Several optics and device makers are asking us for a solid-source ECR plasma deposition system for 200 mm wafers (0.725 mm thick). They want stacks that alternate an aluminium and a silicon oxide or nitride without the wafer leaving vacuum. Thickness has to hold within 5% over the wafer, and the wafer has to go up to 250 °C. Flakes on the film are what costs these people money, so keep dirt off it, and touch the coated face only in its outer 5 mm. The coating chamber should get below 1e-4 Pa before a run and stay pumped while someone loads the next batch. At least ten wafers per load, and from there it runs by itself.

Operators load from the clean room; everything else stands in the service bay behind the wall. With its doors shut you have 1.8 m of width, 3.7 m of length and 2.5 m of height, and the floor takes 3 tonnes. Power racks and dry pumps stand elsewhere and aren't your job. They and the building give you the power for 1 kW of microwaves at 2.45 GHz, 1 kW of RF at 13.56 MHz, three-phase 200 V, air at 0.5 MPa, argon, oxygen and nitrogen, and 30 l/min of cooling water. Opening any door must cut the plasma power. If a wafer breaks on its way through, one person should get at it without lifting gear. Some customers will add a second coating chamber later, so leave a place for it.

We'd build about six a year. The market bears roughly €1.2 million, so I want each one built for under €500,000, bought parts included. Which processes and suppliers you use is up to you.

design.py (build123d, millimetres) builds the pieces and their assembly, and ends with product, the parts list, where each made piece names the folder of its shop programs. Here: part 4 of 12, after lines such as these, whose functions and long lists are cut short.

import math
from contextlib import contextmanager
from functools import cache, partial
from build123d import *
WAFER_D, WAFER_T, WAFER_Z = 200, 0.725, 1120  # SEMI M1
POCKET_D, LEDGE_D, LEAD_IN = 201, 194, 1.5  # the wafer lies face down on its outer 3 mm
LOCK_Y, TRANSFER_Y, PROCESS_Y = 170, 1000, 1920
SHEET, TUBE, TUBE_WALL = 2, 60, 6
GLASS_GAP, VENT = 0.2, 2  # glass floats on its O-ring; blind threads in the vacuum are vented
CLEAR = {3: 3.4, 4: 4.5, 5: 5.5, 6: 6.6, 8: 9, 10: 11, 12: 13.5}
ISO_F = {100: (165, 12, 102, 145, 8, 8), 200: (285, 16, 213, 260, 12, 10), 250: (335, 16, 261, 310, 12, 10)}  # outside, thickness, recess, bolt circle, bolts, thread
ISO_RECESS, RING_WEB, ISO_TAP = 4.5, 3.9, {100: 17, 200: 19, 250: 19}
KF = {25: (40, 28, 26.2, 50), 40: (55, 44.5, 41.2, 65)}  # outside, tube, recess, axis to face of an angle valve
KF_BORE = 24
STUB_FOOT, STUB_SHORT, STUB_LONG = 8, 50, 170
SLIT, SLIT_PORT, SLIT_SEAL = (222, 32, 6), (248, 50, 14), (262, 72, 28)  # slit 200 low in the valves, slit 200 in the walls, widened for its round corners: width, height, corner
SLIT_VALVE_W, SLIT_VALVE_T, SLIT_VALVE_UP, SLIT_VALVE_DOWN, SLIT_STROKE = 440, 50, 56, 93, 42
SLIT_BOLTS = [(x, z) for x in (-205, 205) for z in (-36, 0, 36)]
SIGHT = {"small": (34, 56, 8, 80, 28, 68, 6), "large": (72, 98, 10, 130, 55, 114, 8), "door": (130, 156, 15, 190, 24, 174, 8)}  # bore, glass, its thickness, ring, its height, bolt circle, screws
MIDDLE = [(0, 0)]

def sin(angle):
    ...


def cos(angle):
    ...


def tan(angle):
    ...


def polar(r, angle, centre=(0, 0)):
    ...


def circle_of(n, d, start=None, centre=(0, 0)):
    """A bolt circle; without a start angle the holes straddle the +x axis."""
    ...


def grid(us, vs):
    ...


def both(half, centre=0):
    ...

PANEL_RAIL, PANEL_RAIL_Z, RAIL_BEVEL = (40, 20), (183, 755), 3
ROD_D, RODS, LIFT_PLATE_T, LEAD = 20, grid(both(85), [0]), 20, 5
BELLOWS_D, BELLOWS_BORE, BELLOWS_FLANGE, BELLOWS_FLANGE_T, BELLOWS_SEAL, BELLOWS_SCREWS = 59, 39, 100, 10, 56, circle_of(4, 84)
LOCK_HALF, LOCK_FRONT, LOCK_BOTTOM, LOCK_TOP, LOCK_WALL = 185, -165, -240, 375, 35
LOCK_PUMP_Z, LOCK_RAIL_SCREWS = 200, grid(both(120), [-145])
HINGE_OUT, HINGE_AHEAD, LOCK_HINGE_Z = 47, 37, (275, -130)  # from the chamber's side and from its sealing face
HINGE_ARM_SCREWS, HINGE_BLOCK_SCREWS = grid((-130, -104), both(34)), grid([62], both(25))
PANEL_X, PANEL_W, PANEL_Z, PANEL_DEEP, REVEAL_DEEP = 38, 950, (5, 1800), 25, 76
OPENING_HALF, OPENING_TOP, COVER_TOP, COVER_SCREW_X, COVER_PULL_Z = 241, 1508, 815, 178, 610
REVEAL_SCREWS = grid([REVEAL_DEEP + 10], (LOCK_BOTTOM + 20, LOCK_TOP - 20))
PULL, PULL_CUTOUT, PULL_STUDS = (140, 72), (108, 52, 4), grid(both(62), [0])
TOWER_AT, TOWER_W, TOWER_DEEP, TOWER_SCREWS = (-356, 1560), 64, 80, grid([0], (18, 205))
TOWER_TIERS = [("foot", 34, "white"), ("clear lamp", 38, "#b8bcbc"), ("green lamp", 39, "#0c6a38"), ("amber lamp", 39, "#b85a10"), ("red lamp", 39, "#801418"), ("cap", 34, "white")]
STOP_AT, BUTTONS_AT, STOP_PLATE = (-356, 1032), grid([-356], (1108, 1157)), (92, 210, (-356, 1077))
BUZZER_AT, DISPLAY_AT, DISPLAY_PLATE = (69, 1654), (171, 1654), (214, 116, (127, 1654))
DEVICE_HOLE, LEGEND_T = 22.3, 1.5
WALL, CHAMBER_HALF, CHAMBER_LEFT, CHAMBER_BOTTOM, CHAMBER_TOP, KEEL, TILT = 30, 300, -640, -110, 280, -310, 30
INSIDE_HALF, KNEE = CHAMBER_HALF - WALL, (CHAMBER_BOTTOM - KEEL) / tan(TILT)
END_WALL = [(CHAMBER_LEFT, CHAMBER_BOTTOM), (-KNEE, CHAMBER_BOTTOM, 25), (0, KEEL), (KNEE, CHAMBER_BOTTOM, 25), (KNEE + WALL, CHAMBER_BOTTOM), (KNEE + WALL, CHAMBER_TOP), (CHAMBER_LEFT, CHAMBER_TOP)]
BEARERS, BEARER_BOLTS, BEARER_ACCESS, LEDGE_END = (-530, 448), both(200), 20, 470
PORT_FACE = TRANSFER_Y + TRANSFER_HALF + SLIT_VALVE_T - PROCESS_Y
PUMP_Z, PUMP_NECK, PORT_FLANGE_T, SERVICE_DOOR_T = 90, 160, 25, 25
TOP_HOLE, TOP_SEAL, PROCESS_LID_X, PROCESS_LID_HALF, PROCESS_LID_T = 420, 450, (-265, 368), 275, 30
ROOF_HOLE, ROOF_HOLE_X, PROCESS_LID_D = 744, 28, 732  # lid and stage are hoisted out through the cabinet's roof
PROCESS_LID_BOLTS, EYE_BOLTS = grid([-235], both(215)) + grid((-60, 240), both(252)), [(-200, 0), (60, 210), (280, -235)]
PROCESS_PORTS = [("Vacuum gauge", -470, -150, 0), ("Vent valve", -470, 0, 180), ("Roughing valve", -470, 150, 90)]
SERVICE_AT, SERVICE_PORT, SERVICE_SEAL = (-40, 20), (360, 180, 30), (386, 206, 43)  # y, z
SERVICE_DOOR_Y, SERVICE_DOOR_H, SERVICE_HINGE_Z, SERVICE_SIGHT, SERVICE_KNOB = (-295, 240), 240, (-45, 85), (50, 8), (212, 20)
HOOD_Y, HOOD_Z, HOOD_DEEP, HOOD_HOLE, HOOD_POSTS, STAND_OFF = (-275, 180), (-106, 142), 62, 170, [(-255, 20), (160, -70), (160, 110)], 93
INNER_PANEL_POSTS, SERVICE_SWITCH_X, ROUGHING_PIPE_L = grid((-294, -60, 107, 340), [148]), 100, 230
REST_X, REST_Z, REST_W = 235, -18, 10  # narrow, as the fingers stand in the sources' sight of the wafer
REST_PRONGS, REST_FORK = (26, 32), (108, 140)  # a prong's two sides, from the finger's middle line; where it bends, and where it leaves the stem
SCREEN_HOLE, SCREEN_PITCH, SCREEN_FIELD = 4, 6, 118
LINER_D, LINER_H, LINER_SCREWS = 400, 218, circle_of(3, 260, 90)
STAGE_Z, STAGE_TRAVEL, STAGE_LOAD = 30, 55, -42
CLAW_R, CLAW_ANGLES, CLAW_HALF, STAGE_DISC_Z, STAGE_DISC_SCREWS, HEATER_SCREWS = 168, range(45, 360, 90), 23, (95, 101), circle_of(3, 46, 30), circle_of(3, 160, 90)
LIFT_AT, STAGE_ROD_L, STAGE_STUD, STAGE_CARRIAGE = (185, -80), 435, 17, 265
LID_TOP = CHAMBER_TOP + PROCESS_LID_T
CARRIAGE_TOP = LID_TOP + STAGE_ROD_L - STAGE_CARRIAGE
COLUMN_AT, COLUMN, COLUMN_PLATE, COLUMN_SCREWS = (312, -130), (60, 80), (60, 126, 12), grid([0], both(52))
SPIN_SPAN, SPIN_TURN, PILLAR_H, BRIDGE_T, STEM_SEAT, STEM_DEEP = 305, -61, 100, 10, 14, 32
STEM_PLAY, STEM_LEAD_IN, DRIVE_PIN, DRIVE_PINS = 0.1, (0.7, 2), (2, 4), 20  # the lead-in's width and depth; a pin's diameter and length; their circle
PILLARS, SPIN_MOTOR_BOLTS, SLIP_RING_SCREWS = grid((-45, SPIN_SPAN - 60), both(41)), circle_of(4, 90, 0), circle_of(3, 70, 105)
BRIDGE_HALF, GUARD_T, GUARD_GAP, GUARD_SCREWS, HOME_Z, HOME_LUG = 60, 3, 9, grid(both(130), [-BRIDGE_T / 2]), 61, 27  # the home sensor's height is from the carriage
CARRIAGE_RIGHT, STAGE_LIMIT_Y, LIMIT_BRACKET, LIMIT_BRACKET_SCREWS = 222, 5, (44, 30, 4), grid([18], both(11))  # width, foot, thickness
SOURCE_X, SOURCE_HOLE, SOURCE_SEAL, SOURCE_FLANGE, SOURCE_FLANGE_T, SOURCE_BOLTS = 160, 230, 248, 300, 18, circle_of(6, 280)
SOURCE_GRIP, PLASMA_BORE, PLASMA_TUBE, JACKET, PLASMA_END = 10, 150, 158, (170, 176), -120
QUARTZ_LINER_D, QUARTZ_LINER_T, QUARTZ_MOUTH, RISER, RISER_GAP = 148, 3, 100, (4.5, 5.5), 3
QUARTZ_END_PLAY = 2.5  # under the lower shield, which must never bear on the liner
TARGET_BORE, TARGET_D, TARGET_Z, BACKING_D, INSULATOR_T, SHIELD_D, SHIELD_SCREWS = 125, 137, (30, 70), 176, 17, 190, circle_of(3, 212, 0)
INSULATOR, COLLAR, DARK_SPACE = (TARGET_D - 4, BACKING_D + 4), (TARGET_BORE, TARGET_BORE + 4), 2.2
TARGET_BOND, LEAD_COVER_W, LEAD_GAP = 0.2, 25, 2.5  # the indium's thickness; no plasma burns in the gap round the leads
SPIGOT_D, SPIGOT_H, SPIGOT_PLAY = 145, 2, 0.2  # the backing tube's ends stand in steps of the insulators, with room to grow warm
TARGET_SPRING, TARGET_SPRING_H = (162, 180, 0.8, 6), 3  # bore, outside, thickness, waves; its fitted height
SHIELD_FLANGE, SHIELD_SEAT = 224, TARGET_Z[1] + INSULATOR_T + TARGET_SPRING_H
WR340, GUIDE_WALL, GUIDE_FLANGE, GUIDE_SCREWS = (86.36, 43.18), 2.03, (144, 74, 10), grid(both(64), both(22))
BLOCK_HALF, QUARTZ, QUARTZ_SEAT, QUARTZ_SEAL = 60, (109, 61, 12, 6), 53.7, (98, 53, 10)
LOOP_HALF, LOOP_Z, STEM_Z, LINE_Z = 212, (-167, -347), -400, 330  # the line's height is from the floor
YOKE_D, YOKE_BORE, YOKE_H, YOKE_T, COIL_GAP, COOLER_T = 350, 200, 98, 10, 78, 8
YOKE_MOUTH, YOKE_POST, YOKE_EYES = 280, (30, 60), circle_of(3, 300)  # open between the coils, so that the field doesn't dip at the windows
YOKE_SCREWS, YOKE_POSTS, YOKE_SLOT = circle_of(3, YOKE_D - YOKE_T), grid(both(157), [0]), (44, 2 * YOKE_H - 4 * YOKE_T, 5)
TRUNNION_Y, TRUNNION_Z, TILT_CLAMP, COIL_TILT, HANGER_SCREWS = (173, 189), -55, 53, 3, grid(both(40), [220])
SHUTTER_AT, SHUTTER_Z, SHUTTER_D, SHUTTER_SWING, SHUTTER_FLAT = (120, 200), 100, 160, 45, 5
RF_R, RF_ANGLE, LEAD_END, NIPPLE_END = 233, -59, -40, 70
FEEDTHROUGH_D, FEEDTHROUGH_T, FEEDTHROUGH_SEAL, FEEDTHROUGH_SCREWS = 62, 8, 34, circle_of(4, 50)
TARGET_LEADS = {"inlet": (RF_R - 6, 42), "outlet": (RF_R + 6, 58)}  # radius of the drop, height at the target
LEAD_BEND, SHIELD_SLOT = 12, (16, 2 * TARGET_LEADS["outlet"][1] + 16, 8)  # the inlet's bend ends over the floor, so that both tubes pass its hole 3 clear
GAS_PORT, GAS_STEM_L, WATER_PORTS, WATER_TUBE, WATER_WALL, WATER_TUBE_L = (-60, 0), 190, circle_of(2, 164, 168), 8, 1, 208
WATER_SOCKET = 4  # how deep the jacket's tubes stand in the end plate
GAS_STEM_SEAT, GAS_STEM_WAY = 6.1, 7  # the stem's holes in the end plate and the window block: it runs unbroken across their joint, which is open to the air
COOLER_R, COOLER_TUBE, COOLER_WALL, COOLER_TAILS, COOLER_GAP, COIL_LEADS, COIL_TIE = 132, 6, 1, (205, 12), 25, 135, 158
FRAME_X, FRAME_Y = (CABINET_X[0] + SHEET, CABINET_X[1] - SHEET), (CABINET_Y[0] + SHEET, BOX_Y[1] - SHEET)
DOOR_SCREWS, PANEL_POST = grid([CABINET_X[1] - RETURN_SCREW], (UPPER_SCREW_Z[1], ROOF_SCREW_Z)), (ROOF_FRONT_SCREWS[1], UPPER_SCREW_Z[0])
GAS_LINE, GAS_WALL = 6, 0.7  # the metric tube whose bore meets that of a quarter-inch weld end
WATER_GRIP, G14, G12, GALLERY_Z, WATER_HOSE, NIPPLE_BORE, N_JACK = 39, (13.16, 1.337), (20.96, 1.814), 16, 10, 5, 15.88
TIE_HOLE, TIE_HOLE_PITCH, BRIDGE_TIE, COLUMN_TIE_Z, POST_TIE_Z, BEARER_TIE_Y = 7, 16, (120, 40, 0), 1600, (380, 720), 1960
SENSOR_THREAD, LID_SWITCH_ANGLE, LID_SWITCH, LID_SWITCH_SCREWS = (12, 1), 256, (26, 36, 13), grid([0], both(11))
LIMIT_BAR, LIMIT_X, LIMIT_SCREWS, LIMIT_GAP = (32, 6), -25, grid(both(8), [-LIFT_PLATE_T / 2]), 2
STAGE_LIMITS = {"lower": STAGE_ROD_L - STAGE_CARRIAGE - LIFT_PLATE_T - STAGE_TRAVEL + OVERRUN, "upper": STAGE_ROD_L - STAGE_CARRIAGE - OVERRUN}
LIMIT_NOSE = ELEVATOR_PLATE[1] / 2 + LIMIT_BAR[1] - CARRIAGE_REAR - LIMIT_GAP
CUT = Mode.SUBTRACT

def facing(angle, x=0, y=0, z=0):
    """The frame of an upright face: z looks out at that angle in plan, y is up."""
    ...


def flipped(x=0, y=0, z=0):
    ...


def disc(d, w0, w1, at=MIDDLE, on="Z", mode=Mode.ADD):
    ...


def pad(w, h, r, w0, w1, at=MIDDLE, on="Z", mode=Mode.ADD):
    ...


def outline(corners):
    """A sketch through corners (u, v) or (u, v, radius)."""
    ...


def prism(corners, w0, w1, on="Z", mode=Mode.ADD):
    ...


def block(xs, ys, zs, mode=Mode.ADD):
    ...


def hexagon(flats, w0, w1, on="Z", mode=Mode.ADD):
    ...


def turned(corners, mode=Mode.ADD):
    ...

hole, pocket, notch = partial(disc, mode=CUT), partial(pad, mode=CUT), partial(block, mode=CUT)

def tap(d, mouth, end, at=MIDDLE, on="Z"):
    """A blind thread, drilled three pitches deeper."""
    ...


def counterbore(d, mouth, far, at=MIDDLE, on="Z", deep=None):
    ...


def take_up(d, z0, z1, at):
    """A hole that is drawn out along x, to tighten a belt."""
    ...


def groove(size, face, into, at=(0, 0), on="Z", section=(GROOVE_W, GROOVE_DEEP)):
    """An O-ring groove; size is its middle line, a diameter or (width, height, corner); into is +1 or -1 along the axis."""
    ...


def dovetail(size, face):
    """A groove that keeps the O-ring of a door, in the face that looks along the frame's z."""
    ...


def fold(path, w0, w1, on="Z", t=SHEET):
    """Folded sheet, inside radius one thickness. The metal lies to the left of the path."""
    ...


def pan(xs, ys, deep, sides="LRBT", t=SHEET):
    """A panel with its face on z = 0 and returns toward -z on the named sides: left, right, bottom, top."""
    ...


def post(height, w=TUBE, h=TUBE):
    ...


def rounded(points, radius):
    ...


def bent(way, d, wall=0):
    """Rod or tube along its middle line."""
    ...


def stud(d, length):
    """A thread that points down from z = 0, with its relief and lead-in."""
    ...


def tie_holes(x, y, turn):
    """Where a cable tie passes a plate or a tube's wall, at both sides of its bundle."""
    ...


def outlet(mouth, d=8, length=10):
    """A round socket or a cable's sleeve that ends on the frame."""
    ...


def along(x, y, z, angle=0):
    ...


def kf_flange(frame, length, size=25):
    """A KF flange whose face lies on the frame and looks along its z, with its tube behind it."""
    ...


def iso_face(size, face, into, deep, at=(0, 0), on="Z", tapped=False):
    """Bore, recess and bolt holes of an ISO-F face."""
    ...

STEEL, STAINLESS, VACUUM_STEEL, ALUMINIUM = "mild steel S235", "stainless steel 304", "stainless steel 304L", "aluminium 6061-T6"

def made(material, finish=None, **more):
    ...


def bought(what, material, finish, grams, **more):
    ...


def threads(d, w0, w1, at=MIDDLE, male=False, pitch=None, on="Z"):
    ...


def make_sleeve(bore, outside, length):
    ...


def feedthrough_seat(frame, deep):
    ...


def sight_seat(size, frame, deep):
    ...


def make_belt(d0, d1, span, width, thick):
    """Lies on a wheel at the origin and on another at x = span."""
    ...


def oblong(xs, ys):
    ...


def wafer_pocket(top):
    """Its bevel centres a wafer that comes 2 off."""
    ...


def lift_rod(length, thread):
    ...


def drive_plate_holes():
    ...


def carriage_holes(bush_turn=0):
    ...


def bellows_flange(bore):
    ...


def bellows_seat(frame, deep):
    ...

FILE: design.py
# ======== Wall panel
@made(STAINLESS)
def make_wall_panel():
    with BuildPart() as piece:
        pan(both(PANEL_W / 2), PANEL_Z, PANEL_DEEP, "LRT")
        notch(both(OPENING_HALF), (0, OPENING_TOP), (-SHEET, 0))
        hole(DEVICE_HOLE, -SHEET, 0, [STOP_AT, *BUTTONS_AT, BUZZER_AT, DISPLAY_AT])
        hole(CLEAR[4], -SHEET, 0, [(TOWER_AT[0], TOWER_AT[1] + z) for _, z in TOWER_SCREWS])
        hole(13, -SHEET, 0, [(TOWER_AT[0], TOWER_AT[1] + TOWER_SOCKET.position.Y)])
        hole(CLEAR[6], *both(PANEL_W / 2), grid((*PANEL_RAIL_Z, TOP_RAIL_Z), [-14]), "X")
    return piece.part


@made(STAINLESS)
def make_panel_reveal():
    """Closes the recess in which the door's hinges stand."""
    with BuildPart() as piece:
        edge = PANEL_X + OPENING_HALF - LOCK_HALF
        fold([(edge + SHEET, SHEET + 0.5), (edge + SHEET, REVEAL_DEEP), (SHEET, REVEAL_DEEP), (SHEET, REVEAL_DEEP + 20)], LOCK_BOTTOM + 1, LOCK_TOP - 1)
        hole(CLEAR[4], 0, SHEET, REVEAL_SCREWS, "X")
    return piece.part


TOP_RAIL_Z = WAFER_Z + LOCK_TOP + PANEL_RAIL[1] / 2


def panel_rail():
    half = PANEL_W / 2 - SHEET
    prism([(RAIL_BEVEL - half, 0), (half - RAIL_BEVEL, 0), (half, RAIL_BEVEL), (half, PANEL_RAIL[0]), (-half, PANEL_RAIL[0]), (-half, RAIL_BEVEL)], *both(PANEL_RAIL[1] / 2))
    for side in (-1, 1):
        tap(6, side * half, side * (half - 12), [(14 - SHEET, 0)], "X")


@made(STEEL)
def make_panel_rail():
    with BuildPart() as piece:
        panel_rail()
        tap(8, 0, 12, grid(both(COVER_SCREW_X), [0]), "Y")
    return piece.part


@made(ALUMINIUM)
def make_top_panel_rail():
    with BuildPart() as piece:
        panel_rail()
        hole(CLEAR[8], *both(PANEL_RAIL[1] / 2), [(x - PANEL_X, y + LOCK_Y - SHEET) for x, y in LOCK_RAIL_SCREWS])
    return piece.part


def pull_cutout(x, y, t=SHEET):
    pocket(*PULL_CUTOUT, -t, 0, [(x, y)])
    hole(CLEAR[4], -t, 0, [(x + u, y + v) for u, v in PULL_STUDS])


@made(STAINLESS)
def make_lower_cover():
    with BuildPart() as piece:
        pan(both(OPENING_HALF - 2), (PANEL_Z[0], COVER_TOP), 38, "T")
        pull_cutout(0, COVER_PULL_Z)
        hole(CLEAR[8], -SHEET, 0, grid(both(COVER_SCREW_X), PANEL_RAIL_Z))
    return piece.part


@bought("recessed pull 140 x 72, stainless, two M4 studs", STAINLESS, "chrome", 130, threads=threads(4, 0, -10, PULL_STUDS, True))
def make_recessed_pull():
    with BuildPart() as piece:
        pad(*PULL, 5, 0, 3)
        pad(PULL_CUTOUT[0] - 1, PULL_CUTOUT[1] - 1, 4, -20, 0)
        pocket(PULL_CUTOUT[0] - 5, PULL_CUTOUT[1] - 5, 3, -18.5, 0)
        pocket(PULL_CUTOUT[0] - 5, PULL_CUTOUT[1] - 19, 3, 0, 3, [(0, -7)])
        disc(4, -10, 0, PULL_STUDS)
    return piece.part


def legend_plate(size, holes):
    pad(*size[:2], 2, 0, LEGEND_T)
    hole(DEVICE_HOLE, 0, LEGEND_T, [(x - size[2][0], y - size[2][1]) for x, y in holes])


@made(STAINLESS)
def make_stop_plate():
    with BuildPart() as piece:
        legend_plate(STOP_PLATE, [STOP_AT, *BUTTONS_AT])
    return piece.part


@made(STAINLESS)
def make_display_plate():
    with BuildPart() as piece:
        legend_plate(DISPLAY_PLATE, [BUZZER_AT, DISPLAY_AT])
    return piece.part


TOWER_SOCKET = flipped(0, 50, -14)


def make_tower_tier(k):
    with BuildPart() as piece:
        low, high = (sum(t[1] for t in TOWER_TIERS[:n]) for n in (k, k + 1))
        half = TOWER_W / 2
        prism([(-half, 0), (half, 0), (half, TOWER_DEEP, half - 1), (-half, TOWER_DEEP, half - 1)], low, high, "Y")
        if screws := [p for p in TOWER_SCREWS if low < p[1] < high]:
            tap(4, 0, 10, screws)
        if low < TOWER_SOCKET.position.Y < high:
            outlet(TOWER_SOCKET, 12, 14)
    return piece.part


DEVICE_THREAD = threads(22, 0, -16, male=True)
STOP_BUTTON, PUSH_BUTTON, DISPLAY = "emergency stop button, short body, mushroom 40, 2 NC", "lit square push button 22 mm, 24 V, 1 NO", "status display 84 x 38, 24 V 1 W, single-hole mount"


NECKS = {"stop": 47, "button": 45, "signal": 30}


def device_neck(deep):
    disc(22, -16, 0)
    pad(15, 15, 2, -deep, -16)
    pocket(12.6, 6, 0, -deep, 5 - deep)  # its socket


@bought("fixing ring M22 x 1.5", "PA6", "grey plastic", 4, threads=threads(22, 0, 6))
def make_fixing_ring():
    return make_sleeve(22, 29, 6)


@bought(STOP_BUTTON, "PA6", "black plastic", 42, threads=DEVICE_THREAD)
def make_stop_button_body():
    with BuildPart() as piece:
        device_neck(NECKS["stop"])
        disc(29.5, 0, 11)
    return piece.part


@bought(STOP_BUTTON, "PA6", "red plastic", 14)
def make_stop_button_head():
    with BuildPart() as piece:
        turned([(0, 11), (11, 11), (11, 20), (20, 22), (20, 39, 7), (0, 39)])
    return piece.part


@bought("guard ring for an emergency stop button, 76 across", "PA6", "#e8b820 plastic", 45)
def make_stop_guard():
    with BuildPart() as piece:
        turned([(DEVICE_HOLE / 2, 0), (36, 0), (39, 44), (35, 44), (33, 2), (DEVICE_HOLE / 2, 2)])
        pocket(36, 50, 14, *both(40), [(0, 44)], "X")
    return piece.part


@bought(PUSH_BUTTON, "PA6", "black plastic", 30, threads=DEVICE_THREAD)
def make_push_button_body():
    with BuildPart() as piece:
        device_neck(NECKS["button"])
        pad(32, 34, 2, 0, 18)
    return piece.part


@bought(PUSH_BUTTON, "PC", "#9cb4c8 plastic", 4)
def make_push_button_lens():
    with BuildPart() as piece:
        pad(23, 25, 2, 18, 22)
    return piece.part

@bought("panel buzzer 80 x 80, 24 V 2 W, single-hole mount", "ABS", "#dcdcd8 plastic", 120, threads=DEVICE_THREAD)
def make_buzzer():
    with BuildPart() as piece:
        device_neck(NECKS["signal"])
        pad(80, 80, 6, 0, 14)
        hole(52, 12, 14)
        hole(3, 8, 12, MIDDLE + circle_of(6, 18) + circle_of(12, 36))
    return piece.part


@bought(DISPLAY, "ABS", "black plastic", 60, threads=DEVICE_THREAD)
def make_display_case():
    with BuildPart() as piece:
        device_neck(NECKS["signal"])
        pad(86, 40, 2, 0, 10)
        pocket(74, 26, 0, 8, 10)
    return piece.part


@bought(DISPLAY, "glass", "#c8d0d0 plastic", 10)
def make_display_face():
    with BuildPart() as piece:
        pad(74, 26, 0, 8, 9.5)
    return piece.part


# ======== Process chamber
SOURCE_FRAME = Pos(SOURCE_X, 0, KEEL + SOURCE_X * tan(TILT)) * Rot(0, -TILT, 0)
SERVICE_FACE = facing(180, CHAMBER_LEFT)
SERVICE_HINGES = [Pos(CHAMBER_LEFT - HINGE_AHEAD, -CHAMBER_HALF - HINGE_OUT, z) * Rot(0, 0, -90) for z in SERVICE_HINGE_Z]


SERVICE_ARM_SCREWS = [(CHAMBER_HALF + HINGE_OUT + u, z + v) for u, v in HINGE_ARM_SCREWS for z in SERVICE_HINGE_Z]
SERVICE_SWITCH = facing(90, SERVICE_SWITCH_X, SERVICE_AT[1] + SERVICE_DOOR_H / 2, 2 + LID_SWITCH[0] / 2) * Rot(0, 0, -90)  # on the door's upper edge; it senses the wall


def from_left(points):
    """Points (y, z), as a face that looks to the left sees them."""
    return [(-y, z) for y, z in points]


WALL_POSTS = [*INNER_PANEL_POSTS, (PANEL_POST[0], PANEL_POST[1] - WAFER_Z)]
PANEL_POST_L = PROCESS_Y - CHAMBER_HALF - FRAME_Y[0]


@made(VACUUM_STEEL, threads=threads(5, 0, 12, WALL_POSTS, on="Y"))
def make_chamber_front_wall():
    with BuildPart() as piece:
        prism(END_WALL, 0, WALL, "Y")
        pocket(*SLIT_PORT, 0, WALL, on="Y")
        tap(8, 0, 17, [(CHAMBER_LEFT - HINGE_AHEAD + u, z + v) for z in SERVICE_HINGE_Z for u, v in HINGE_BLOCK_SCREWS], "Y")
        tap(5, 0, 12, WALL_POSTS, "Y")
    return piece.part


@made(VACUUM_STEEL)
def make_chamber_rear_wall():
    with BuildPart() as piece:
        prism(END_WALL, 0, WALL, "Y")
        hole(ISO_F[250][2] - 2, 0, WALL, [(0, PUMP_Z)], "Y")
    return piece.part


@made(VACUUM_STEEL)
def make_source_floor():
    with BuildPart() as piece:
        low, high, lean = -SOURCE_X / cos(TILT), (KNEE - SOURCE_X) / cos(TILT), WALL * tan(TILT)
        prism([(low, 0), (high, 0), (high + lean, WALL), (low + lean, WALL)], *both(INSIDE_HALF), "Y")
        hole(SOURCE_HOLE, 0, WALL)
        groove(SOURCE_SEAL, 0, 1)
        tap(8, 0, 17, SOURCE_BOLTS + HANGER_SCREWS + [(x, -y) for x, y in HANGER_SCREWS])
        for at in (SHUTTER_AT, polar(RF_R, RF_ANGLE)):
            feedthrough_seat(flipped(*at), WALL)
    return piece.part


@made(VACUUM_STEEL)
def make_chamber_floor():
    with BuildPart() as piece:
        block((CHAMBER_LEFT + WALL - BEARERS[0], -KNEE - BEARERS[0]), both(INSIDE_HALF), (0, WALL))
        tap(12, 0, 18, grid([0], BEARER_BOLTS))
    return piece.part


@made(VACUUM_STEEL)
def make_chamber_ledge():
    with BuildPart() as piece:
        block((KNEE + WALL - BEARERS[1], LEDGE_END - BEARERS[1]), both(INSIDE_HALF), (0, WALL))
        hole(12, 0, WALL, grid([0], BEARER_BOLTS))
    return piece.part


def side_wall():
    block((0, WALL), both(INSIDE_HALF), (CHAMBER_BOTTOM, CHAMBER_TOP - WALL))


@made(VACUUM_STEEL)
def make_chamber_left_wall():
    with BuildPart() as piece:
        side_wall()
        pocket(*SERVICE_PORT, 0, WALL, [SERVICE_AT], "X")
        dovetail(SERVICE_SEAL, facing(180, 0, *SERVICE_AT))
        tap(10, 0, 17, [SERVICE_KNOB], "X")
    return piece.part


@made(VACUUM_STEEL)
def make_chamber_right_wall():
    with BuildPart() as piece:
        side_wall()
    return piece.part


@made(VACUUM_STEEL)
def make_chamber_roof():
    with BuildPart() as piece:
        block((CHAMBER_LEFT, KNEE + WALL), both(INSIDE_HALF), (-WALL, 0))
        hole(TOP_HOLE, -WALL, 0)
        groove(TOP_SEAL, 0, -1)
        tap(10, 0, -17, PROCESS_LID_BOLTS)
        hole(KF_BORE, -WALL, 0, [(x, y) for _, x, y, _ in PROCESS_PORTS])
    return piece.part


@made(VACUUM_STEEL)
def make_weld_stub():
    """KF25"""
    with BuildPart() as piece:
        kf_flange(Pos(0, 0, STUB_SHORT), STUB_SHORT)
    return piece.part


ROUGHING_OUTLET = facing(90, PROCESS_PORTS[-1][1], PROCESS_PORTS[-1][2] + KF[25][3], CHAMBER_TOP + STUB_SHORT + RING_WEB + KF[25][3])


@bought(f"vacuum nipple KF25, {ROUGHING_PIPE_L} long", STAINLESS, "stainless", 330)
def make_roughing_pipe():
    with BuildPart() as piece:
        for face in (flipped(), Pos(0, 0, ROUGHING_PIPE_L)):
            kf_flange(face, ROUGHING_PIPE_L / 2)
    return piece.part


@made(VACUUM_STEEL)
def make_slit_port():
    with BuildPart() as piece:
        pad(SLIT_VALVE_W, 2 * SLIT_VALVE_UP, 6, 0, PORT_FLANGE_T, on="Y")
        pad(SLIT_PORT[0] + 24, SLIT_PORT[1] + 24, SLIT_PORT[2] + 12, PORT_FLANGE_T, -CHAMBER_HALF - PORT_FACE, on="Y")
        pocket(*SLIT_PORT, 0, -CHAMBER_HALF - PORT_FACE, on="Y")
        groove(SLIT_SEAL, 0, 1, on="Y")
        hole(CLEAR[8], 0, PORT_FLANGE_T, SLIT_BOLTS, "Y")
    return piece.part


def make_stud():
    with BuildPart() as piece:
        disc(8, -100, 0)
    return piece.part


@made(VACUUM_STEEL)
def make_pump_neck():
    return make_sleeve(ISO_F[250][2] - 2, ISO_F[250][2] + 6, PUMP_NECK)


@made(VACUUM_STEEL)
def make_pump_flange():
    """ISO-F 250"""
    with BuildPart() as piece:
        outside, thick, *_ = ISO_F[250]
        disc(outside, -thick, 0)
        iso_face(250, 0, -1, thick)
    return piece.part


@made(VACUUM_STEEL, threads=threads(5, SERVICE_DOOR_T, SERVICE_DOOR_T - 12, from_left(HOOD_POSTS)))
def make_service_door():
    with BuildPart() as piece:
        block([-y for y in SERVICE_DOOR_Y], both(SERVICE_DOOR_H / 2, SERVICE_AT[1]), (0, SERVICE_DOOR_T))
        sight_seat("door", Pos(*from_left([SERVICE_SIGHT])[0], SERVICE_DOOR_T), SERVICE_DOOR_T)
        hole(CLEAR[12], 0, SERVICE_DOOR_T, from_left([SERVICE_KNOB]))
        tap(6, SERVICE_DOOR_T, SERVICE_DOOR_T - 14, SERVICE_ARM_SCREWS[:4])
        hole(6, 0, SERVICE_DOOR_T, SERVICE_ARM_SCREWS[4:])  # outside the seal
        tap(5, SERVICE_DOOR_T, SERVICE_DOOR_T - 12, from_left(HOOD_POSTS))
        tap(4, 0, -9, LID_SWITCH_SCREWS, SERVICE_SWITCH)
    return piece.part


@made(VACUUM_STEEL)
def make_door_screen():
    """Welded all round into the sight port: its holes pass the light, and take about 45 dB off the microwaves"""
    count = range(-12, 13)
    holes = [(SCREEN_PITCH * (k + row % 2 / 2), SCREEN_PITCH * sin(60) * row) for k, row in grid(count, count)]
    with BuildPart() as piece:
        disc(SIGHT["door"][0] - 0.2, 0, SHEET)
        hole(SCREEN_HOLE, 0, SHEET, [p for p in holes if math.hypot(*p) < SCREEN_FIELD / 2])
    return piece.part


@made(STAINLESS)
def make_door_hood():
    with BuildPart() as piece:
        pan((-HOOD_Y[1], -HOOD_Y[0]), HOOD_Z, HOOD_DEEP)
        hole(HOOD_HOLE, -SHEET, 0, from_left([SERVICE_SIGHT]))
        hole(CLEAR[5], -SHEET, 0, from_left(HOOD_POSTS))
    return piece.part


@bought("fluted hand screw M10 x 40, grip 44", STAINLESS, "black plastic", 110, threads=threads(10, 0, -40, male=True))
def make_hand_screw():
    with BuildPart() as piece:
        turned([(0, -40), (5, -40), (5, 0), (11, 0), (11, 22), (22, 26), (22, 40, 4), (0, 40)])
        hole(14, 20, 40, circle_of(6, 50))
    return piece.part


def stand_off(length):
    hexagon(12, 0, length)
    stud(5, 10)
    tap(5, length, length - 12)


@made(STAINLESS, threads=threads(5, 0, -10, male=True))
def make_stand_off():
    with BuildPart() as piece:
        stand_off(STAND_OFF)
    return piece.part


@made(STAINLESS, threads=threads(5, 0, -10, male=True))
def make_panel_post():
    with BuildPart() as piece:
        stand_off(PANEL_POST_L)
    return piece.part


REST_POST_L = CHAMBER_TOP - WALL - REST_Z - 2


@made("stainless steel 316L")
def make_rest_post():
    with BuildPart() as piece:
        disc(16, 0, REST_POST_L)
        tap(6, 0, 17)
        hole(VENT, 0, 8, [(0, 18.5)], "X")
    return piece.part


def rim_ledge():
    wafer_pocket(2)
    hole(LEDGE_D, -3, 0)


@made("stainless steel 316L")
def make_rest_finger():
    """Forked: the pair carries the wafer on four points, and its pockets locate it both ways."""
    with BuildPart() as piece:
        (inner, outer), (knee, root), tip = REST_PRONGS, REST_FORK, LEDGE_D / 2 - 12
        side = [(knee - 2, inner, 8), (tip, inner), (tip, outer), (knee, outer, 14), (root, REST_W / 2, 20), (REST_X - 35, REST_W / 2, 20), (REST_X - 12, 10, 10), (REST_X + 12, 10, 3)]
        prism([(root - 4, 0, 7), *side, *((x, -y, *corner) for x, y, *corner in side[::-1])], -3, 2)
        rim_ledge()
        hole(CLEAR[6], -3, 2, [(REST_X, 0)])
    return piece.part


# ======== Stage
STAGE_RODS = [(LIFT_AT[0], LIFT_AT[1] + x) for x, _ in RODS]
LIMIT_BRACKET_SEAT = Pos(CARRIAGE_RIGHT + LIMIT_GAP + LIMIT_NOSE - LIMIT_BRACKET[2], STAGE_LIMIT_Y)


def on_lift(x, y, *radius):
    """A point of the plan, as the stage's lift sees it: it hangs with its motor on top."""
    return y - LIFT_AT[1], x - LIFT_AT[0], *radius


@made(VACUUM_STEEL, threads=threads(12, 0, -STAGE_STUD - 2, STAGE_RODS))
def make_process_lid():
    with BuildPart() as piece:
        block(PROCESS_LID_X, both(PROCESS_LID_HALF), (-PROCESS_LID_T, 0))
        disc(PROCESS_LID_D, -PROCESS_LID_T, 0, [(ROOF_HOLE_X, 0)], mode=Mode.INTERSECT)
        hole(CLEAR[10], -PROCESS_LID_T, 0, PROCESS_LID_BOLTS)
        bellows_seat(Location(), PROCESS_LID_T)
        tap(12, 0, -STAGE_STUD - 2, STAGE_RODS)
        tap(10, 0, -19, EYE_BOLTS)  # for lifting eyes
        tap(5, -PROCESS_LID_T, 10 - PROCESS_LID_T, LINER_SCREWS)
        tap(8, 0, -17, COLUMN_SCREWS, Pos(*COLUMN_AT))
        tap(4, 0, -10, LIMIT_BRACKET_SCREWS, LIMIT_BRACKET_SEAT)
    return piece.part


@made(STAINLESS)
def make_limit_bracket():
    """Carries the two sensors that end the stage's travel."""
    with BuildPart() as piece:
        wide, foot, thick = LIMIT_BRACKET
        fold([(0, STAGE_LIMITS["upper"] + 16), (0, 0), (foot, 0)], *both(wide / 2), "Y", thick)
        hole(CLEAR[4], 0, thick, LIMIT_BRACKET_SCREWS)
        hole(SENSOR_THREAD[0], 0, thick, grid([0], STAGE_LIMITS.values()), "X")
    return piece.part


@made(STAINLESS)
def make_stage_liner():
    """Blasted, so that stray coating sticks to it."""
    return make_sleeve(LINER_D - 2 * SHEET, LINER_D, LINER_H)


@made(STAINLESS)
def make_lid_liner():
    with BuildPart() as piece:
        disc(LINER_D, -SHEET, 0)
        hole(40, -SHEET, 0)
        hole(CLEAR[5], -SHEET, 0, LINER_SCREWS)
    return piece.part


@made("hardened shaft steel", "steel", threads=threads(12, STAGE_ROD_L, STAGE_ROD_L + STAGE_STUD, male=True))
def make_stage_rod():
    with BuildPart() as piece:
        lift_rod(STAGE_ROD_L, STAGE_STUD)
    return piece.part


@made(ALUMINIUM)
def make_stage_plate():
    with BuildPart() as piece:
        prism([on_lift(*c) for c in ((0, -95, 8), (0, -150, 8), (95, -190, 30), (95, -322, 55), (215, -322, 55), (255, -195, 30), (344, -195, 12),
                                     (344, -62, 12), (250, 30, 20), (125, 30, 20), (110, -95, 20))], -LIFT_PLATE_T, 0)
        drive_plate_holes()
        hole(8, -LIFT_PLATE_T, 0, [on_lift(COLUMN_AT[0], COLUMN_AT[1] + y) for _, y in COLUMN_SCREWS])
    return piece.part


COLUMN_PAINT = "#c4bc9c paint"


@made(STEEL, COLUMN_PAINT)
def make_stage_column():
    with BuildPart() as piece:
        post(STAGE_ROD_L - 2 * COLUMN_PLATE[2], *COLUMN)
        hole(TIE_HOLE, COLUMN[1] / 2 - TUBE_WALL, COLUMN[1] / 2, tie_holes(0, COLUMN_TIE_Z - WAFER_Z - LID_TOP - COLUMN_PLATE[2], 90), "Y")
    return piece.part


@made(STEEL, COLUMN_PAINT)
def make_column_plate():
    with BuildPart() as piece:
        pad(*COLUMN_PLATE[:2], 10, 0, COLUMN_PLATE[2])
        hole(CLEAR[8], 0, COLUMN_PLATE[2], COLUMN_SCREWS + MIDDLE)
    return piece.part


def on_belt(u, v, *radius):
    """The same for a point along and across the spin belt."""
    return on_lift(*polar(v, SPIN_TURN + 90, polar(u, SPIN_TURN)), *radius)


PILLAR_SEATS, STAGE_BUSH_TURN = [on_belt(*p) for p in PILLARS], 90 - SPIN_TURN  # the bushes' flats lie along the belt's guard


@made(ALUMINIUM, threads=threads(8, 0, LIFT_PLATE_T, PILLAR_SEATS))
def make_stage_carriage():
    """It reaches under the whole belt, as its guard's floor."""
    with BuildPart() as piece:
        half, far = BRIDGE_HALF, SPIN_SPAN + BRIDGE_HALF
        floor = [on_belt(u, v, 6) for u, v in ((-half, half), (-half, -half), (far, -half), (far, half))]
        prism([*floor, on_lift(CARRIAGE_RIGHT, -240, 15), on_lift(CARRIAGE_RIGHT, 42, 15)], 0, LIFT_PLATE_T)
        carriage_holes(STAGE_BUSH_TURN)
        hole(8, 0, LIFT_PLATE_T, PILLAR_SEATS)
        bellows_seat(Pos(*on_lift(0, 0), LIFT_PLATE_T), LIFT_PLATE_T)
        bellows_seat(flipped(*on_lift(0, 0)) * Rot(0, 0, 45), LIFT_PLATE_T)
    return piece.part


@made("stainless steel 316L")
def make_stage_bellows():
    """Edge-welded, and drawn as its envelope"""
    return make_sleeve(BELLOWS_BORE, BELLOWS_D, CARRIAGE_TOP - LIFT_PLATE_T - LID_TOP - 2 * BELLOWS_FLANGE_T)


FEEDTHROUGH = "hollow-shaft magnetic-fluid rotary feedthrough, bore 25, two ball bearings, shaft clamp"


@bought(FEEDTHROUGH, STAINLESS, "stainless", 1500)
def make_stage_feedthrough():
    with BuildPart() as piece:
        bellows_flange(36.1)
        turned([(18.05, 0), (34, 0), (34, 55), (18.05, 55)])
    return piece.part


@bought(FEEDTHROUGH, STAINLESS, "stainless", 300)
def make_stage_feedthrough_rotor():
    with BuildPart() as piece:
        turned([(12.5, 2), (18, 2), (18, 55.1), (21, 55.1), (21, 65), (12.5, 65)])
        pad(12, 9, 0, 18, HOME_LUG, on=facing(SPIN_TURN + 45, z=60))  # the clamp's lug, which the home sensor finds
    return piece.part


@made("stainless steel 316L")
def make_stage_shaft():
    """Hollow, for the leads of the heater and its two thermocouples."""
    with BuildPart() as piece:
        length = CARRIAGE_TOP + PILLAR_H - 2 - STAGE_DISC_Z[1]
        turned([(6.75, 0), (30, 0), (30, 8), (12.5, 8, 1), (12.5, length), (6.75, length)])
        seat, (wide, deep) = STEM_SEAT / 2, STEM_LEAD_IN
        turned([(0, length - 24), (seat, length - 24), (seat, length - deep), (seat + wide, length), (0, length)], CUT)
        hole(DRIVE_PIN[0] + 0.1, length - DRIVE_PIN[1] - 1, length, circle_of(2, DRIVE_PINS, SPIN_TURN))
        hole(5, 0, 8, STAGE_DISC_SCREWS)
    return piece.part


LEG, LEG_SEAT = (16, 10), 2
HOLDER_LEGS, HOLDER_LEG_L, STAGE_DISC_T = [polar(CLAW_R, a) for a in CLAW_ANGLES], STAGE_DISC_Z[0] + LEG_SEAT - STAGE_Z - 2, STAGE_DISC_Z[1] - STAGE_DISC_Z[0]


@made("stainless steel 316L")
def make_stage_disc():
    with BuildPart() as piece:
        disc(2 * CLAW_R + 20, 0, STAGE_DISC_T)
        hole(14, 0, STAGE_DISC_T)
        hole(CLEAR[5], 0, STAGE_DISC_T, STAGE_DISC_SCREWS + HEATER_SCREWS + HOLDER_LEGS)
        for angle in CLAW_ANGLES:
            pocket(2 * LEG[0], LEG[1] + 0.1, LEG[1], 0, LEG_SEAT, [(CLAW_R + 2, 0)], Rot(0, 0, angle))
    return piece.part


@made("stainless steel 316L")
def make_holder_leg():
    """A slot in the disc keeps it from turning."""
    with BuildPart() as piece:
        pad(*LEG, 0, 0, HOLDER_LEG_L)
        tap(5, HOLDER_LEG_L, HOLDER_LEG_L - 12)
        hole(VENT, 0, LEG[1] / 2, [(0, HOLDER_LEG_L - 13.2)], "Y")
    return piece.part


@made("stainless steel 316L")
def make_holder_claw():
    """A quarter of the holder ring; the blade and the rest pass between the four."""
    with BuildPart() as piece:
        near, far = LEDGE_D / 2 - 5, POCKET_D / 2 + 14
        prism([polar(near, -CLAW_HALF), (*polar(far, -CLAW_HALF), 4), (CLAW_R + 9, -14, 6), (CLAW_R + 9, 14, 6), (*polar(far, CLAW_HALF), 4), polar(near, CLAW_HALF)], -3, 2)
        rim_ledge()
    return piece.part


@bought("radiant wafer heater 230 across, 200 V 1500 W, with an earth lead from its body, reflectors and two thermocouples, for its regulator and its thermal cut-out",
        "nickel alloy 625", "dark grey steel", 2600, threads=threads(5, 0, -10, HEATER_SCREWS))
def make_heater():
    with BuildPart() as piece:
        disc(230, -35, -27)
        for z in (-20, -13):
            disc(236, z, z + 1)
        disc(12, -30, 0, HEATER_SCREWS + MIDDLE)
        tap(5, 0, -10, HEATER_SCREWS)
    return piece.part


@made(ALUMINIUM, threads=threads(8, 0, -14, male=True))
def make_bridge_pillar():
    with BuildPart() as piece:
        disc(16, 0, PILLAR_H)
        stud(8, 14)
        tap(6, PILLAR_H, PILLAR_H - 19)
    return piece.part


@made(ALUMINIUM)
def make_drive_bridge():
    with BuildPart() as piece:
        pad(SPIN_SPAN + 2 * BRIDGE_HALF, 2 * BRIDGE_HALF, 25, 0, BRIDGE_T, [(SPIN_SPAN / 2, 0)])
        hole(30, 0, BRIDGE_T)
        counterbore(6, BRIDGE_T, 0, PILLARS)
        take_up(30, 0, BRIDGE_T, [(SPIN_SPAN, 0)])
        take_up(CLEAR[6], 0, BRIDGE_T, [(x + SPIN_SPAN, y) for x, y in SPIN_MOTOR_BOLTS])
        hole(4, 0, BRIDGE_T, SLIP_RING_SCREWS + SOCKET_SCREWS)
        hole(TIE_HOLE, 0, BRIDGE_T, tie_holes(*BRIDGE_TIE))
        for side in (-1, 1):
            tap(4, 0, -9, GUARD_SCREWS, facing(90 * side, SPIN_SPAN / 2, side * BRIDGE_HALF, BRIDGE_T))
    return piece.part


@made("steel DC01", "black paint")
def make_belt_guard():
    """One of two halves round the bridge, about its middle. It ends less than a finger over the carriage; the rear half's thread takes the home sensor."""
    with BuildPart() as piece:
        half, outside, top = SPIN_SPAN / 2 + BRIDGE_HALF, BRIDGE_HALF + GUARD_T, PILLAR_H + BRIDGE_T
        fold([(half, outside), (-half - GUARD_T, outside), (-half - GUARD_T, 1 - BRIDGE_HALF)], GUARD_GAP - top, 0, t=GUARD_T)
        hole(CLEAR[4], BRIDGE_HALF, outside, GUARD_SCREWS, "Y")
        hole(SENSOR_THREAD[0], BRIDGE_HALF, outside, [(-SPIN_SPAN / 2, HOME_Z - top)], "Y")
    return piece.part


SPIN_SOCKET = facing(-110, *polar(66, -110), -70)


@bought("brushless gear motor 114 across, 24 V 60 W, ratio 50, with encoder, socket M17", "aluminium and steel", "#26282a paint", 4200, threads=threads(6, 0, -12, SPIN_MOTOR_BOLTS))
def make_spin_motor():
    with BuildPart() as piece:
        turned([(0, -150), (57, -150, 4), (57, 0), (0, 0)])
        disc(29.9, 0, 3)
        outlet(SPIN_SOCKET, 17, 12)
        hole(12.1, -20.1, 3)
        tap(6, 0, -12, SPIN_MOTOR_BOLTS)
    return piece.part


@bought("timing belt 5M, 15 wide, 790 long", "rubber CR", "black rubber", 40)
def make_spin_belt():
    return make_belt(76, 38, SPIN_SPAN, 15, 2)


SLIP_RING = "slip ring, 2 x 10 A, an earth way of 16 A and 4 thermocouple ways, with a hermetic stem, its two FKM O-rings and two drive pins"
SLIP_RING_LEAD = facing(45, *polar(38, 45), 28)


@bought(SLIP_RING, "aluminium", "black anodised", 600)
def make_slip_ring():
    with BuildPart() as piece:
        turned([(10.05, 0), (41, 0), (41, 5), (29, 5), (29, 45), (26, 45), (26, 90), (19, 92), (19, 142), (21, 142), (21, 160), (0, 160), (0, 80), (10.05, 80)])
        hole(CLEAR[4], 0, 5, SLIP_RING_SCREWS)
        outlet(SLIP_RING_LEAD, 12)
    return piece.part


@bought(SLIP_RING, STAINLESS, "stainless", 150)
def make_slip_ring_rotor():
    """Its stem slides into the shaft on the O-rings, which are drawn squeezed; the pins turn it."""
    with BuildPart() as piece:
        stem, flange = (STEM_SEAT - STEM_PLAY) / 2, -BRIDGE_T - 2
        turned([(0, -STEM_DEEP), (stem - 0.5, -STEM_DEEP), (stem, 1 - STEM_DEEP), (stem, flange), (12.5, flange), (12.5, flange + 4), (10, flange + 4), (10, 79.9), (0, 79.9)])
        for z in (5, 11):
            disc(STEM_SEAT, *both(1, z - STEM_DEEP))
        disc(DRIVE_PIN[0], flange - DRIVE_PIN[1], flange, circle_of(2, DRIVE_PINS, 0))
    return piece.part


SOCKET_SCREWS, SOCKETS, BACK_SHELL = grid((120, 180), [-10]), grid([205], (40, 70, 100)), 24


@made("steel DC01", "black paint")
def make_socket_bracket():
    with BuildPart() as piece:
        fold([(-25, 145), (-25, 0), (5, 0)], 100, 230, "X", 4)
        hole(16, -25, -21, SOCKETS, "Y")
        hole(CLEAR[4], 0, 4, SOCKET_SCREWS)
    return piece.part


@bought("circular panel socket M17, 6 pins, with a rear thread M16 x 1 and a potted back shell", "brass", "chrome", 38, threads=threads(16, 0, -10, male=True, pitch=1))
def make_panel_socket():
    with BuildPart() as piece:
        turned([(0, -BACK_SHELL), (5, -BACK_SHELL), (7, -18), (7, -10), (8, -10), (8, 0), (11, 0), (11, 3), (9, 3), (9, 16), (7, 16), (7, 6), (5.5, 6), (5.5, 15.5), (0, 15.5)])
    return piece.part


# ======== ECR source
@made("stainless steel 316L")
def make_source_flange():
    with BuildPart() as piece:
        disc(SOURCE_FLANGE, -SOURCE_FLANGE_T, 0)
        hole(PLASMA_BORE, -SOURCE_FLANGE_T, 0)
        counterbore(8, -SOURCE_FLANGE_T, 0, SOURCE_BOLTS, deep=SOURCE_FLANGE_T - SOURCE_GRIP)
        tap(4, 0, -9, SHIELD_SCREWS)
    return piece.part


@made("stainless steel 316L")
def make_plasma_tube():
    return make_sleeve(PLASMA_BORE, PLASMA_TUBE, -SOURCE_FLANGE_T - PLASMA_END)


@made("stainless steel 316L")
def make_water_jacket():
    return make_sleeve(*JACKET, -SOURCE_FLANGE_T - PLASMA_END)


THROAT = WR340[0], 60, 8


@made("stainless steel 316L")
def make_plasma_end_plate():
    with BuildPart() as piece:
        thick = PLASMA_END - LOOP_Z[0] - GUIDE_FLANGE[1] / 2
        disc(JACKET[1], -thick, 0)
        pocket(*THROAT, -thick, 0)
        hole(GAS_STEM_SEAT, -thick, 0, [GAS_PORT])
        hole(4.5, -thick, 0, WATER_PORTS)
        hole(WATER_TUBE + 0.1, -thick, WATER_SOCKET - thick, WATER_PORTS)
    return piece.part


@made("stainless steel 316L")
def make_window_block():
    """The two halves of the wave meet here, out of the target's sight."""
    with BuildPart() as piece:
        pad(*GUIDE_FLANGE[:2], 0, *both(BLOCK_HALF), on="Y")
        pocket(*WR340, 8, *both(BLOCK_HALF), on="Y")
        pocket(*THROAT, 0, GUIDE_FLANGE[1])
        hole(GAS_STEM_WAY, *both(GUIDE_FLANGE[1] / 2), [GAS_PORT])
        for side in (-1, 1):
            pocket(QUARTZ[0] + 1, QUARTZ[1] + 1, QUARTZ[2], side * BLOCK_HALF, side * QUARTZ_SEAT, on="Y")
            groove(QUARTZ_SEAL, side * QUARTZ_SEAT, -side, on="Y")
            tap(6, side * BLOCK_HALF, side * (BLOCK_HALF - 12), GUIDE_SCREWS, "Y")
    return piece.part


@made("stainless steel 316L")
def make_gas_stem():
    return make_sleeve(GAS_LINE - 2 * GAS_WALL, GAS_LINE, GAS_STEM_L)


@made("stainless steel 316L")
def make_jacket_tube():
    return make_sleeve(WATER_TUBE - 2 * WATER_WALL, WATER_TUBE, WATER_TUBE_L)


@made("stainless steel 316L")
def make_jacket_riser():
    """The water leaves from the jacket's highest place, and takes the air with it."""
    return make_sleeve(*RISER, -SOURCE_FLANGE_T - PLASMA_END - RISER_GAP)


@made("quartz glass", "clear")
def make_quartz_liner():
    """Keeps the plasma off the steel; the lower shield keeps it in."""
    return make_sleeve(QUARTZ_LINER_D - 2 * QUARTZ_LINER_T, QUARTZ_LINER_D, -PLASMA_END - QUARTZ_LINER_T - QUARTZ_END_PLAY)


@made("quartz glass", "clear")
def make_quartz_floor():
    with BuildPart() as piece:
        add(make_sleeve(QUARTZ_MOUTH, QUARTZ_LINER_D, QUARTZ_LINER_T))
        hole(6, 0, QUARTZ_LINER_T, [GAS_PORT])
    return piece.part


@made("quartz glass", "clear")
def make_microwave_window():
    with BuildPart() as piece:
        pad(*QUARTZ[:3], 0, QUARTZ[3])
    return piece.part


@made(STAINLESS)
def make_lower_shield():
    with BuildPart() as piece:
        disc(184, 0, 3)
        disc(COLLAR[1], 0, TARGET_Z[0] - 2)
        hole(COLLAR[0], 0, TARGET_Z[0])
    return piece.part


INSULATOR_STEP = INSULATOR_T - SPIGOT_H - 0.5


@made("ceramic Al2O3", "#f0ede4 ceramic")
def make_target_insulator():
    """The shield's bore centres it, and its step the target."""
    with BuildPart() as piece:
        add(make_sleeve(*INSULATOR, INSULATOR_T))
        hole(SPIGOT_D, INSULATOR_STEP, INSULATOR_T)
    return piece.part


@bought("wave spring 162 x 180 x 0.8, nickel alloy, six waves, free height 6, 300 N at 3", "nickel alloy 625", "stainless", 32, flexible=True)
def make_target_spring():
    """Drawn 0.2 into the insulator and the shield, on which it presses."""
    bore, outside, thick, waves = TARGET_SPRING
    rise = (TARGET_SPRING_H - thick) / 2 + 0.2
    with BuildPart() as piece:
        for start in (0, 180):
            loft([along(0, 0, rise * cos(waves * angle), angle) * (Plane.XZ * outline(oblong((bore / 2, outside / 2), both(thick / 2)))) for angle in range(start, start + 181, 5)], ruled=True)
    return piece.part


BACKING_Z, PASSAGE_Z = (3 + INSULATOR_T, TARGET_Z[1]), sum(z for _, z in TARGET_LEADS.values()) / 2


@made("copper OFHC", "copper")
def make_backing_tube():
    """Under its sleeve the water runs out in one groove and back in the other."""
    with BuildPart() as piece:
        (low, top), rim, spigot = BACKING_Z, BACKING_D / 2 - 3.05, (SPIGOT_D - SPIGOT_PLAY) / 2
        grooves = [c for _, z in TARGET_LEADS.values() for c in ((rim, z - 6), (rim - 8, z - 6), (rim - 8, z + 6), (rim, z + 6))]
        turned([(TARGET_D / 2 - 2, low - SPIGOT_H), (spigot, low - SPIGOT_H), (spigot, low), (rim, low), *grooves, (rim, top), (spigot, top), (spigot, top + SPIGOT_H),
                (TARGET_D / 2, top + SPIGOT_H), (TARGET_D / 2, TARGET_Z[0]), (TARGET_D / 2 - 2, TARGET_Z[0])])
        hole(12, -rim, 7 - rim, [(0, PASSAGE_Z)], "X")
    return piece.part


@made("copper OFHC", "copper")
def make_backing_sleeve():
    with BuildPart() as piece:
        disc(BACKING_D, *BACKING_Z)
        hole(BACKING_D - 6, *BACKING_Z)
        hole(COOLER_TUBE + 0.1, 0, BACKING_D, [(0, z) for _, z in TARGET_LEADS.values()], "X")
    return piece.part


def target_lead(which):
    """Carries water and RF, with no joint in the vacuum but its braze."""
    r, z = TARGET_LEADS[which]
    return rounded([(BACKING_D / 2 - 3, 0, z), (r, 0, z), (r, 0, LEAD_END)], LEAD_BEND)


@made("copper OFHC", "copper")
def make_target_inlet_tube():
    with BuildPart() as piece:
        bent(target_lead("inlet"), COOLER_TUBE, COOLER_WALL)
    return piece.part


@made("copper OFHC", "copper")
def make_target_outlet_tube():
    with BuildPart() as piece:
        bent(target_lead("outlet"), COOLER_TUBE, COOLER_WALL)
    return piece.part

@bought("ring sputter target 125 x 137 x 40, aluminium 5N, metallised outside for an indium bond", "aluminium", "aluminium", 265)
def make_aluminium_target():
    return make_sleeve(TARGET_BORE, TARGET_D - 2 * TARGET_BOND, TARGET_Z[1] - TARGET_Z[0])


@bought("ring sputter target 125 x 137 x 40, silicon, metallised outside for an indium bond", "silicon", "#5a6070 chrome", 230)
def make_silicon_target():
    return make_sleeve(TARGET_BORE, TARGET_D - 2 * TARGET_BOND, TARGET_Z[1] - TARGET_Z[0])


@made(STAINLESS)
def make_target_shield():
    """Earthed; through the wave spring it clamps the insulators and the target between them."""
    with BuildPart() as piece:
        r, bore, flange = SHIELD_D / 2, BACKING_D / 2 + DARK_SPACE, SHIELD_FLANGE / 2
        turned([(bore, 3.2), (92.2, 3.2), (92.2, 0), (flange, 0), (flange, 4), (r, 4), (r, SHIELD_SEAT + 3), (COLLAR[0] / 2, SHIELD_SEAT + 3), (COLLAR[0] / 2, SHIELD_SEAT), (bore, SHIELD_SEAT)])
        hole(CLEAR[4], 0, 4, SHIELD_SCREWS)
        pocket(*SHIELD_SLOT, bore - 2, flange + 2, on=facing(RF_ANGLE))
    return piece.part


@made(STAINLESS)
def make_shield_collar():
    """Keeps the coating off the upper insulator."""
    return make_sleeve(*COLLAR, SHIELD_SEAT - TARGET_Z[1] - 2)


@made(STAINLESS)
def make_lead_cover():
    """Earthed with the shield, it hides both live tubes from the plasma as far as the feedthrough."""
    (r, z), half = TARGET_LEADS["outlet"], COOLER_TUBE / 2 + LEAD_GAP
    with BuildPart() as piece:
        pad(2 * r + LEAD_COVER_W, LEAD_COVER_W, 6, WALL + 0.2, z + half + 3)
        pocket(2 * (r + half), 2 * half, half, WALL, z + half)
        hole(SHIELD_D, 0, SHIELD_SEAT)
        split(bisect_by=Plane.YZ)
    return piece.part


RF_JACK, RF_NIPPLES = facing(90, 0, 38, 34), [polar(r - RF_R, -RF_ANGLE) for r, _ in TARGET_LEADS.values()]


@bought("RF vacuum feedthrough 13.56 MHz 1 kW for two 6 mm tubes, which end inside its earthed can, with tube clamp, N jack and two PEEK hose nipples", STAINLESS, "stainless", 420)
def make_power_feedthrough():
    with BuildPart() as piece:
        turned([(0, -22), (11.5, -22), (11.5, 0), (FEEDTHROUGH_D / 2, 0), (FEEDTHROUGH_D / 2, FEEDTHROUGH_T), (18, FEEDTHROUGH_T), (18, 50), (0, 50)])
        outlet(RF_JACK, N_JACK, 38)
        hole(CLEAR[5], 0, FEEDTHROUGH_T, FEEDTHROUGH_SCREWS)
        disc(COOLER_TUBE, 50, NIPPLE_END, RF_NIPPLES)
        hole(COOLER_TUBE, -22, -LEAD_END, RF_NIPPLES)
        hole(COOLER_TUBE - 2 * COOLER_WALL, -LEAD_END, NIPPLE_END, RF_NIPPLES)
    return piece.part


@made(STEEL, "#3a4a5a paint")
def make_coil_yoke():
    with BuildPart() as piece:
        r, rim = YOKE_D / 2, YOKE_H - YOKE_T
        turned([(YOKE_MOUTH / 2, 0), (r, 0), (r, rim), (r - YOKE_T, rim), (r - YOKE_T, YOKE_T), (YOKE_MOUTH / 2, YOKE_T)])
        pocket(80, 10, 0, 0, rim, grid([0], both(TRUNNION_Y[0] + 5)))
        tap(5, rim, rim - 12, YOKE_SCREWS)
        pocket(*YOKE_SLOT, r - 20, r + 5, on=facing(COIL_LEADS, z=rim))  # for the leads and the water
    return piece.part


@made(STEEL, "#3a4a5a paint")
def make_yoke_lid():
    with BuildPart() as piece:
        disc(YOKE_D, 0, YOKE_T)
        hole(YOKE_BORE, 0, YOKE_T)
        hole(CLEAR[5], 0, YOKE_T, YOKE_SCREWS)
        hole(8, 0, YOKE_T, YOKE_EYES)  # for eye bolts above, and below for the cradle of the lifting table
    return piece.part


@made(STEEL, "#3a4a5a paint")
def make_yoke_post():
    with BuildPart() as piece:
        pad(*YOKE_POST, 0, *both(COIL_GAP / 2))
    return piece.part
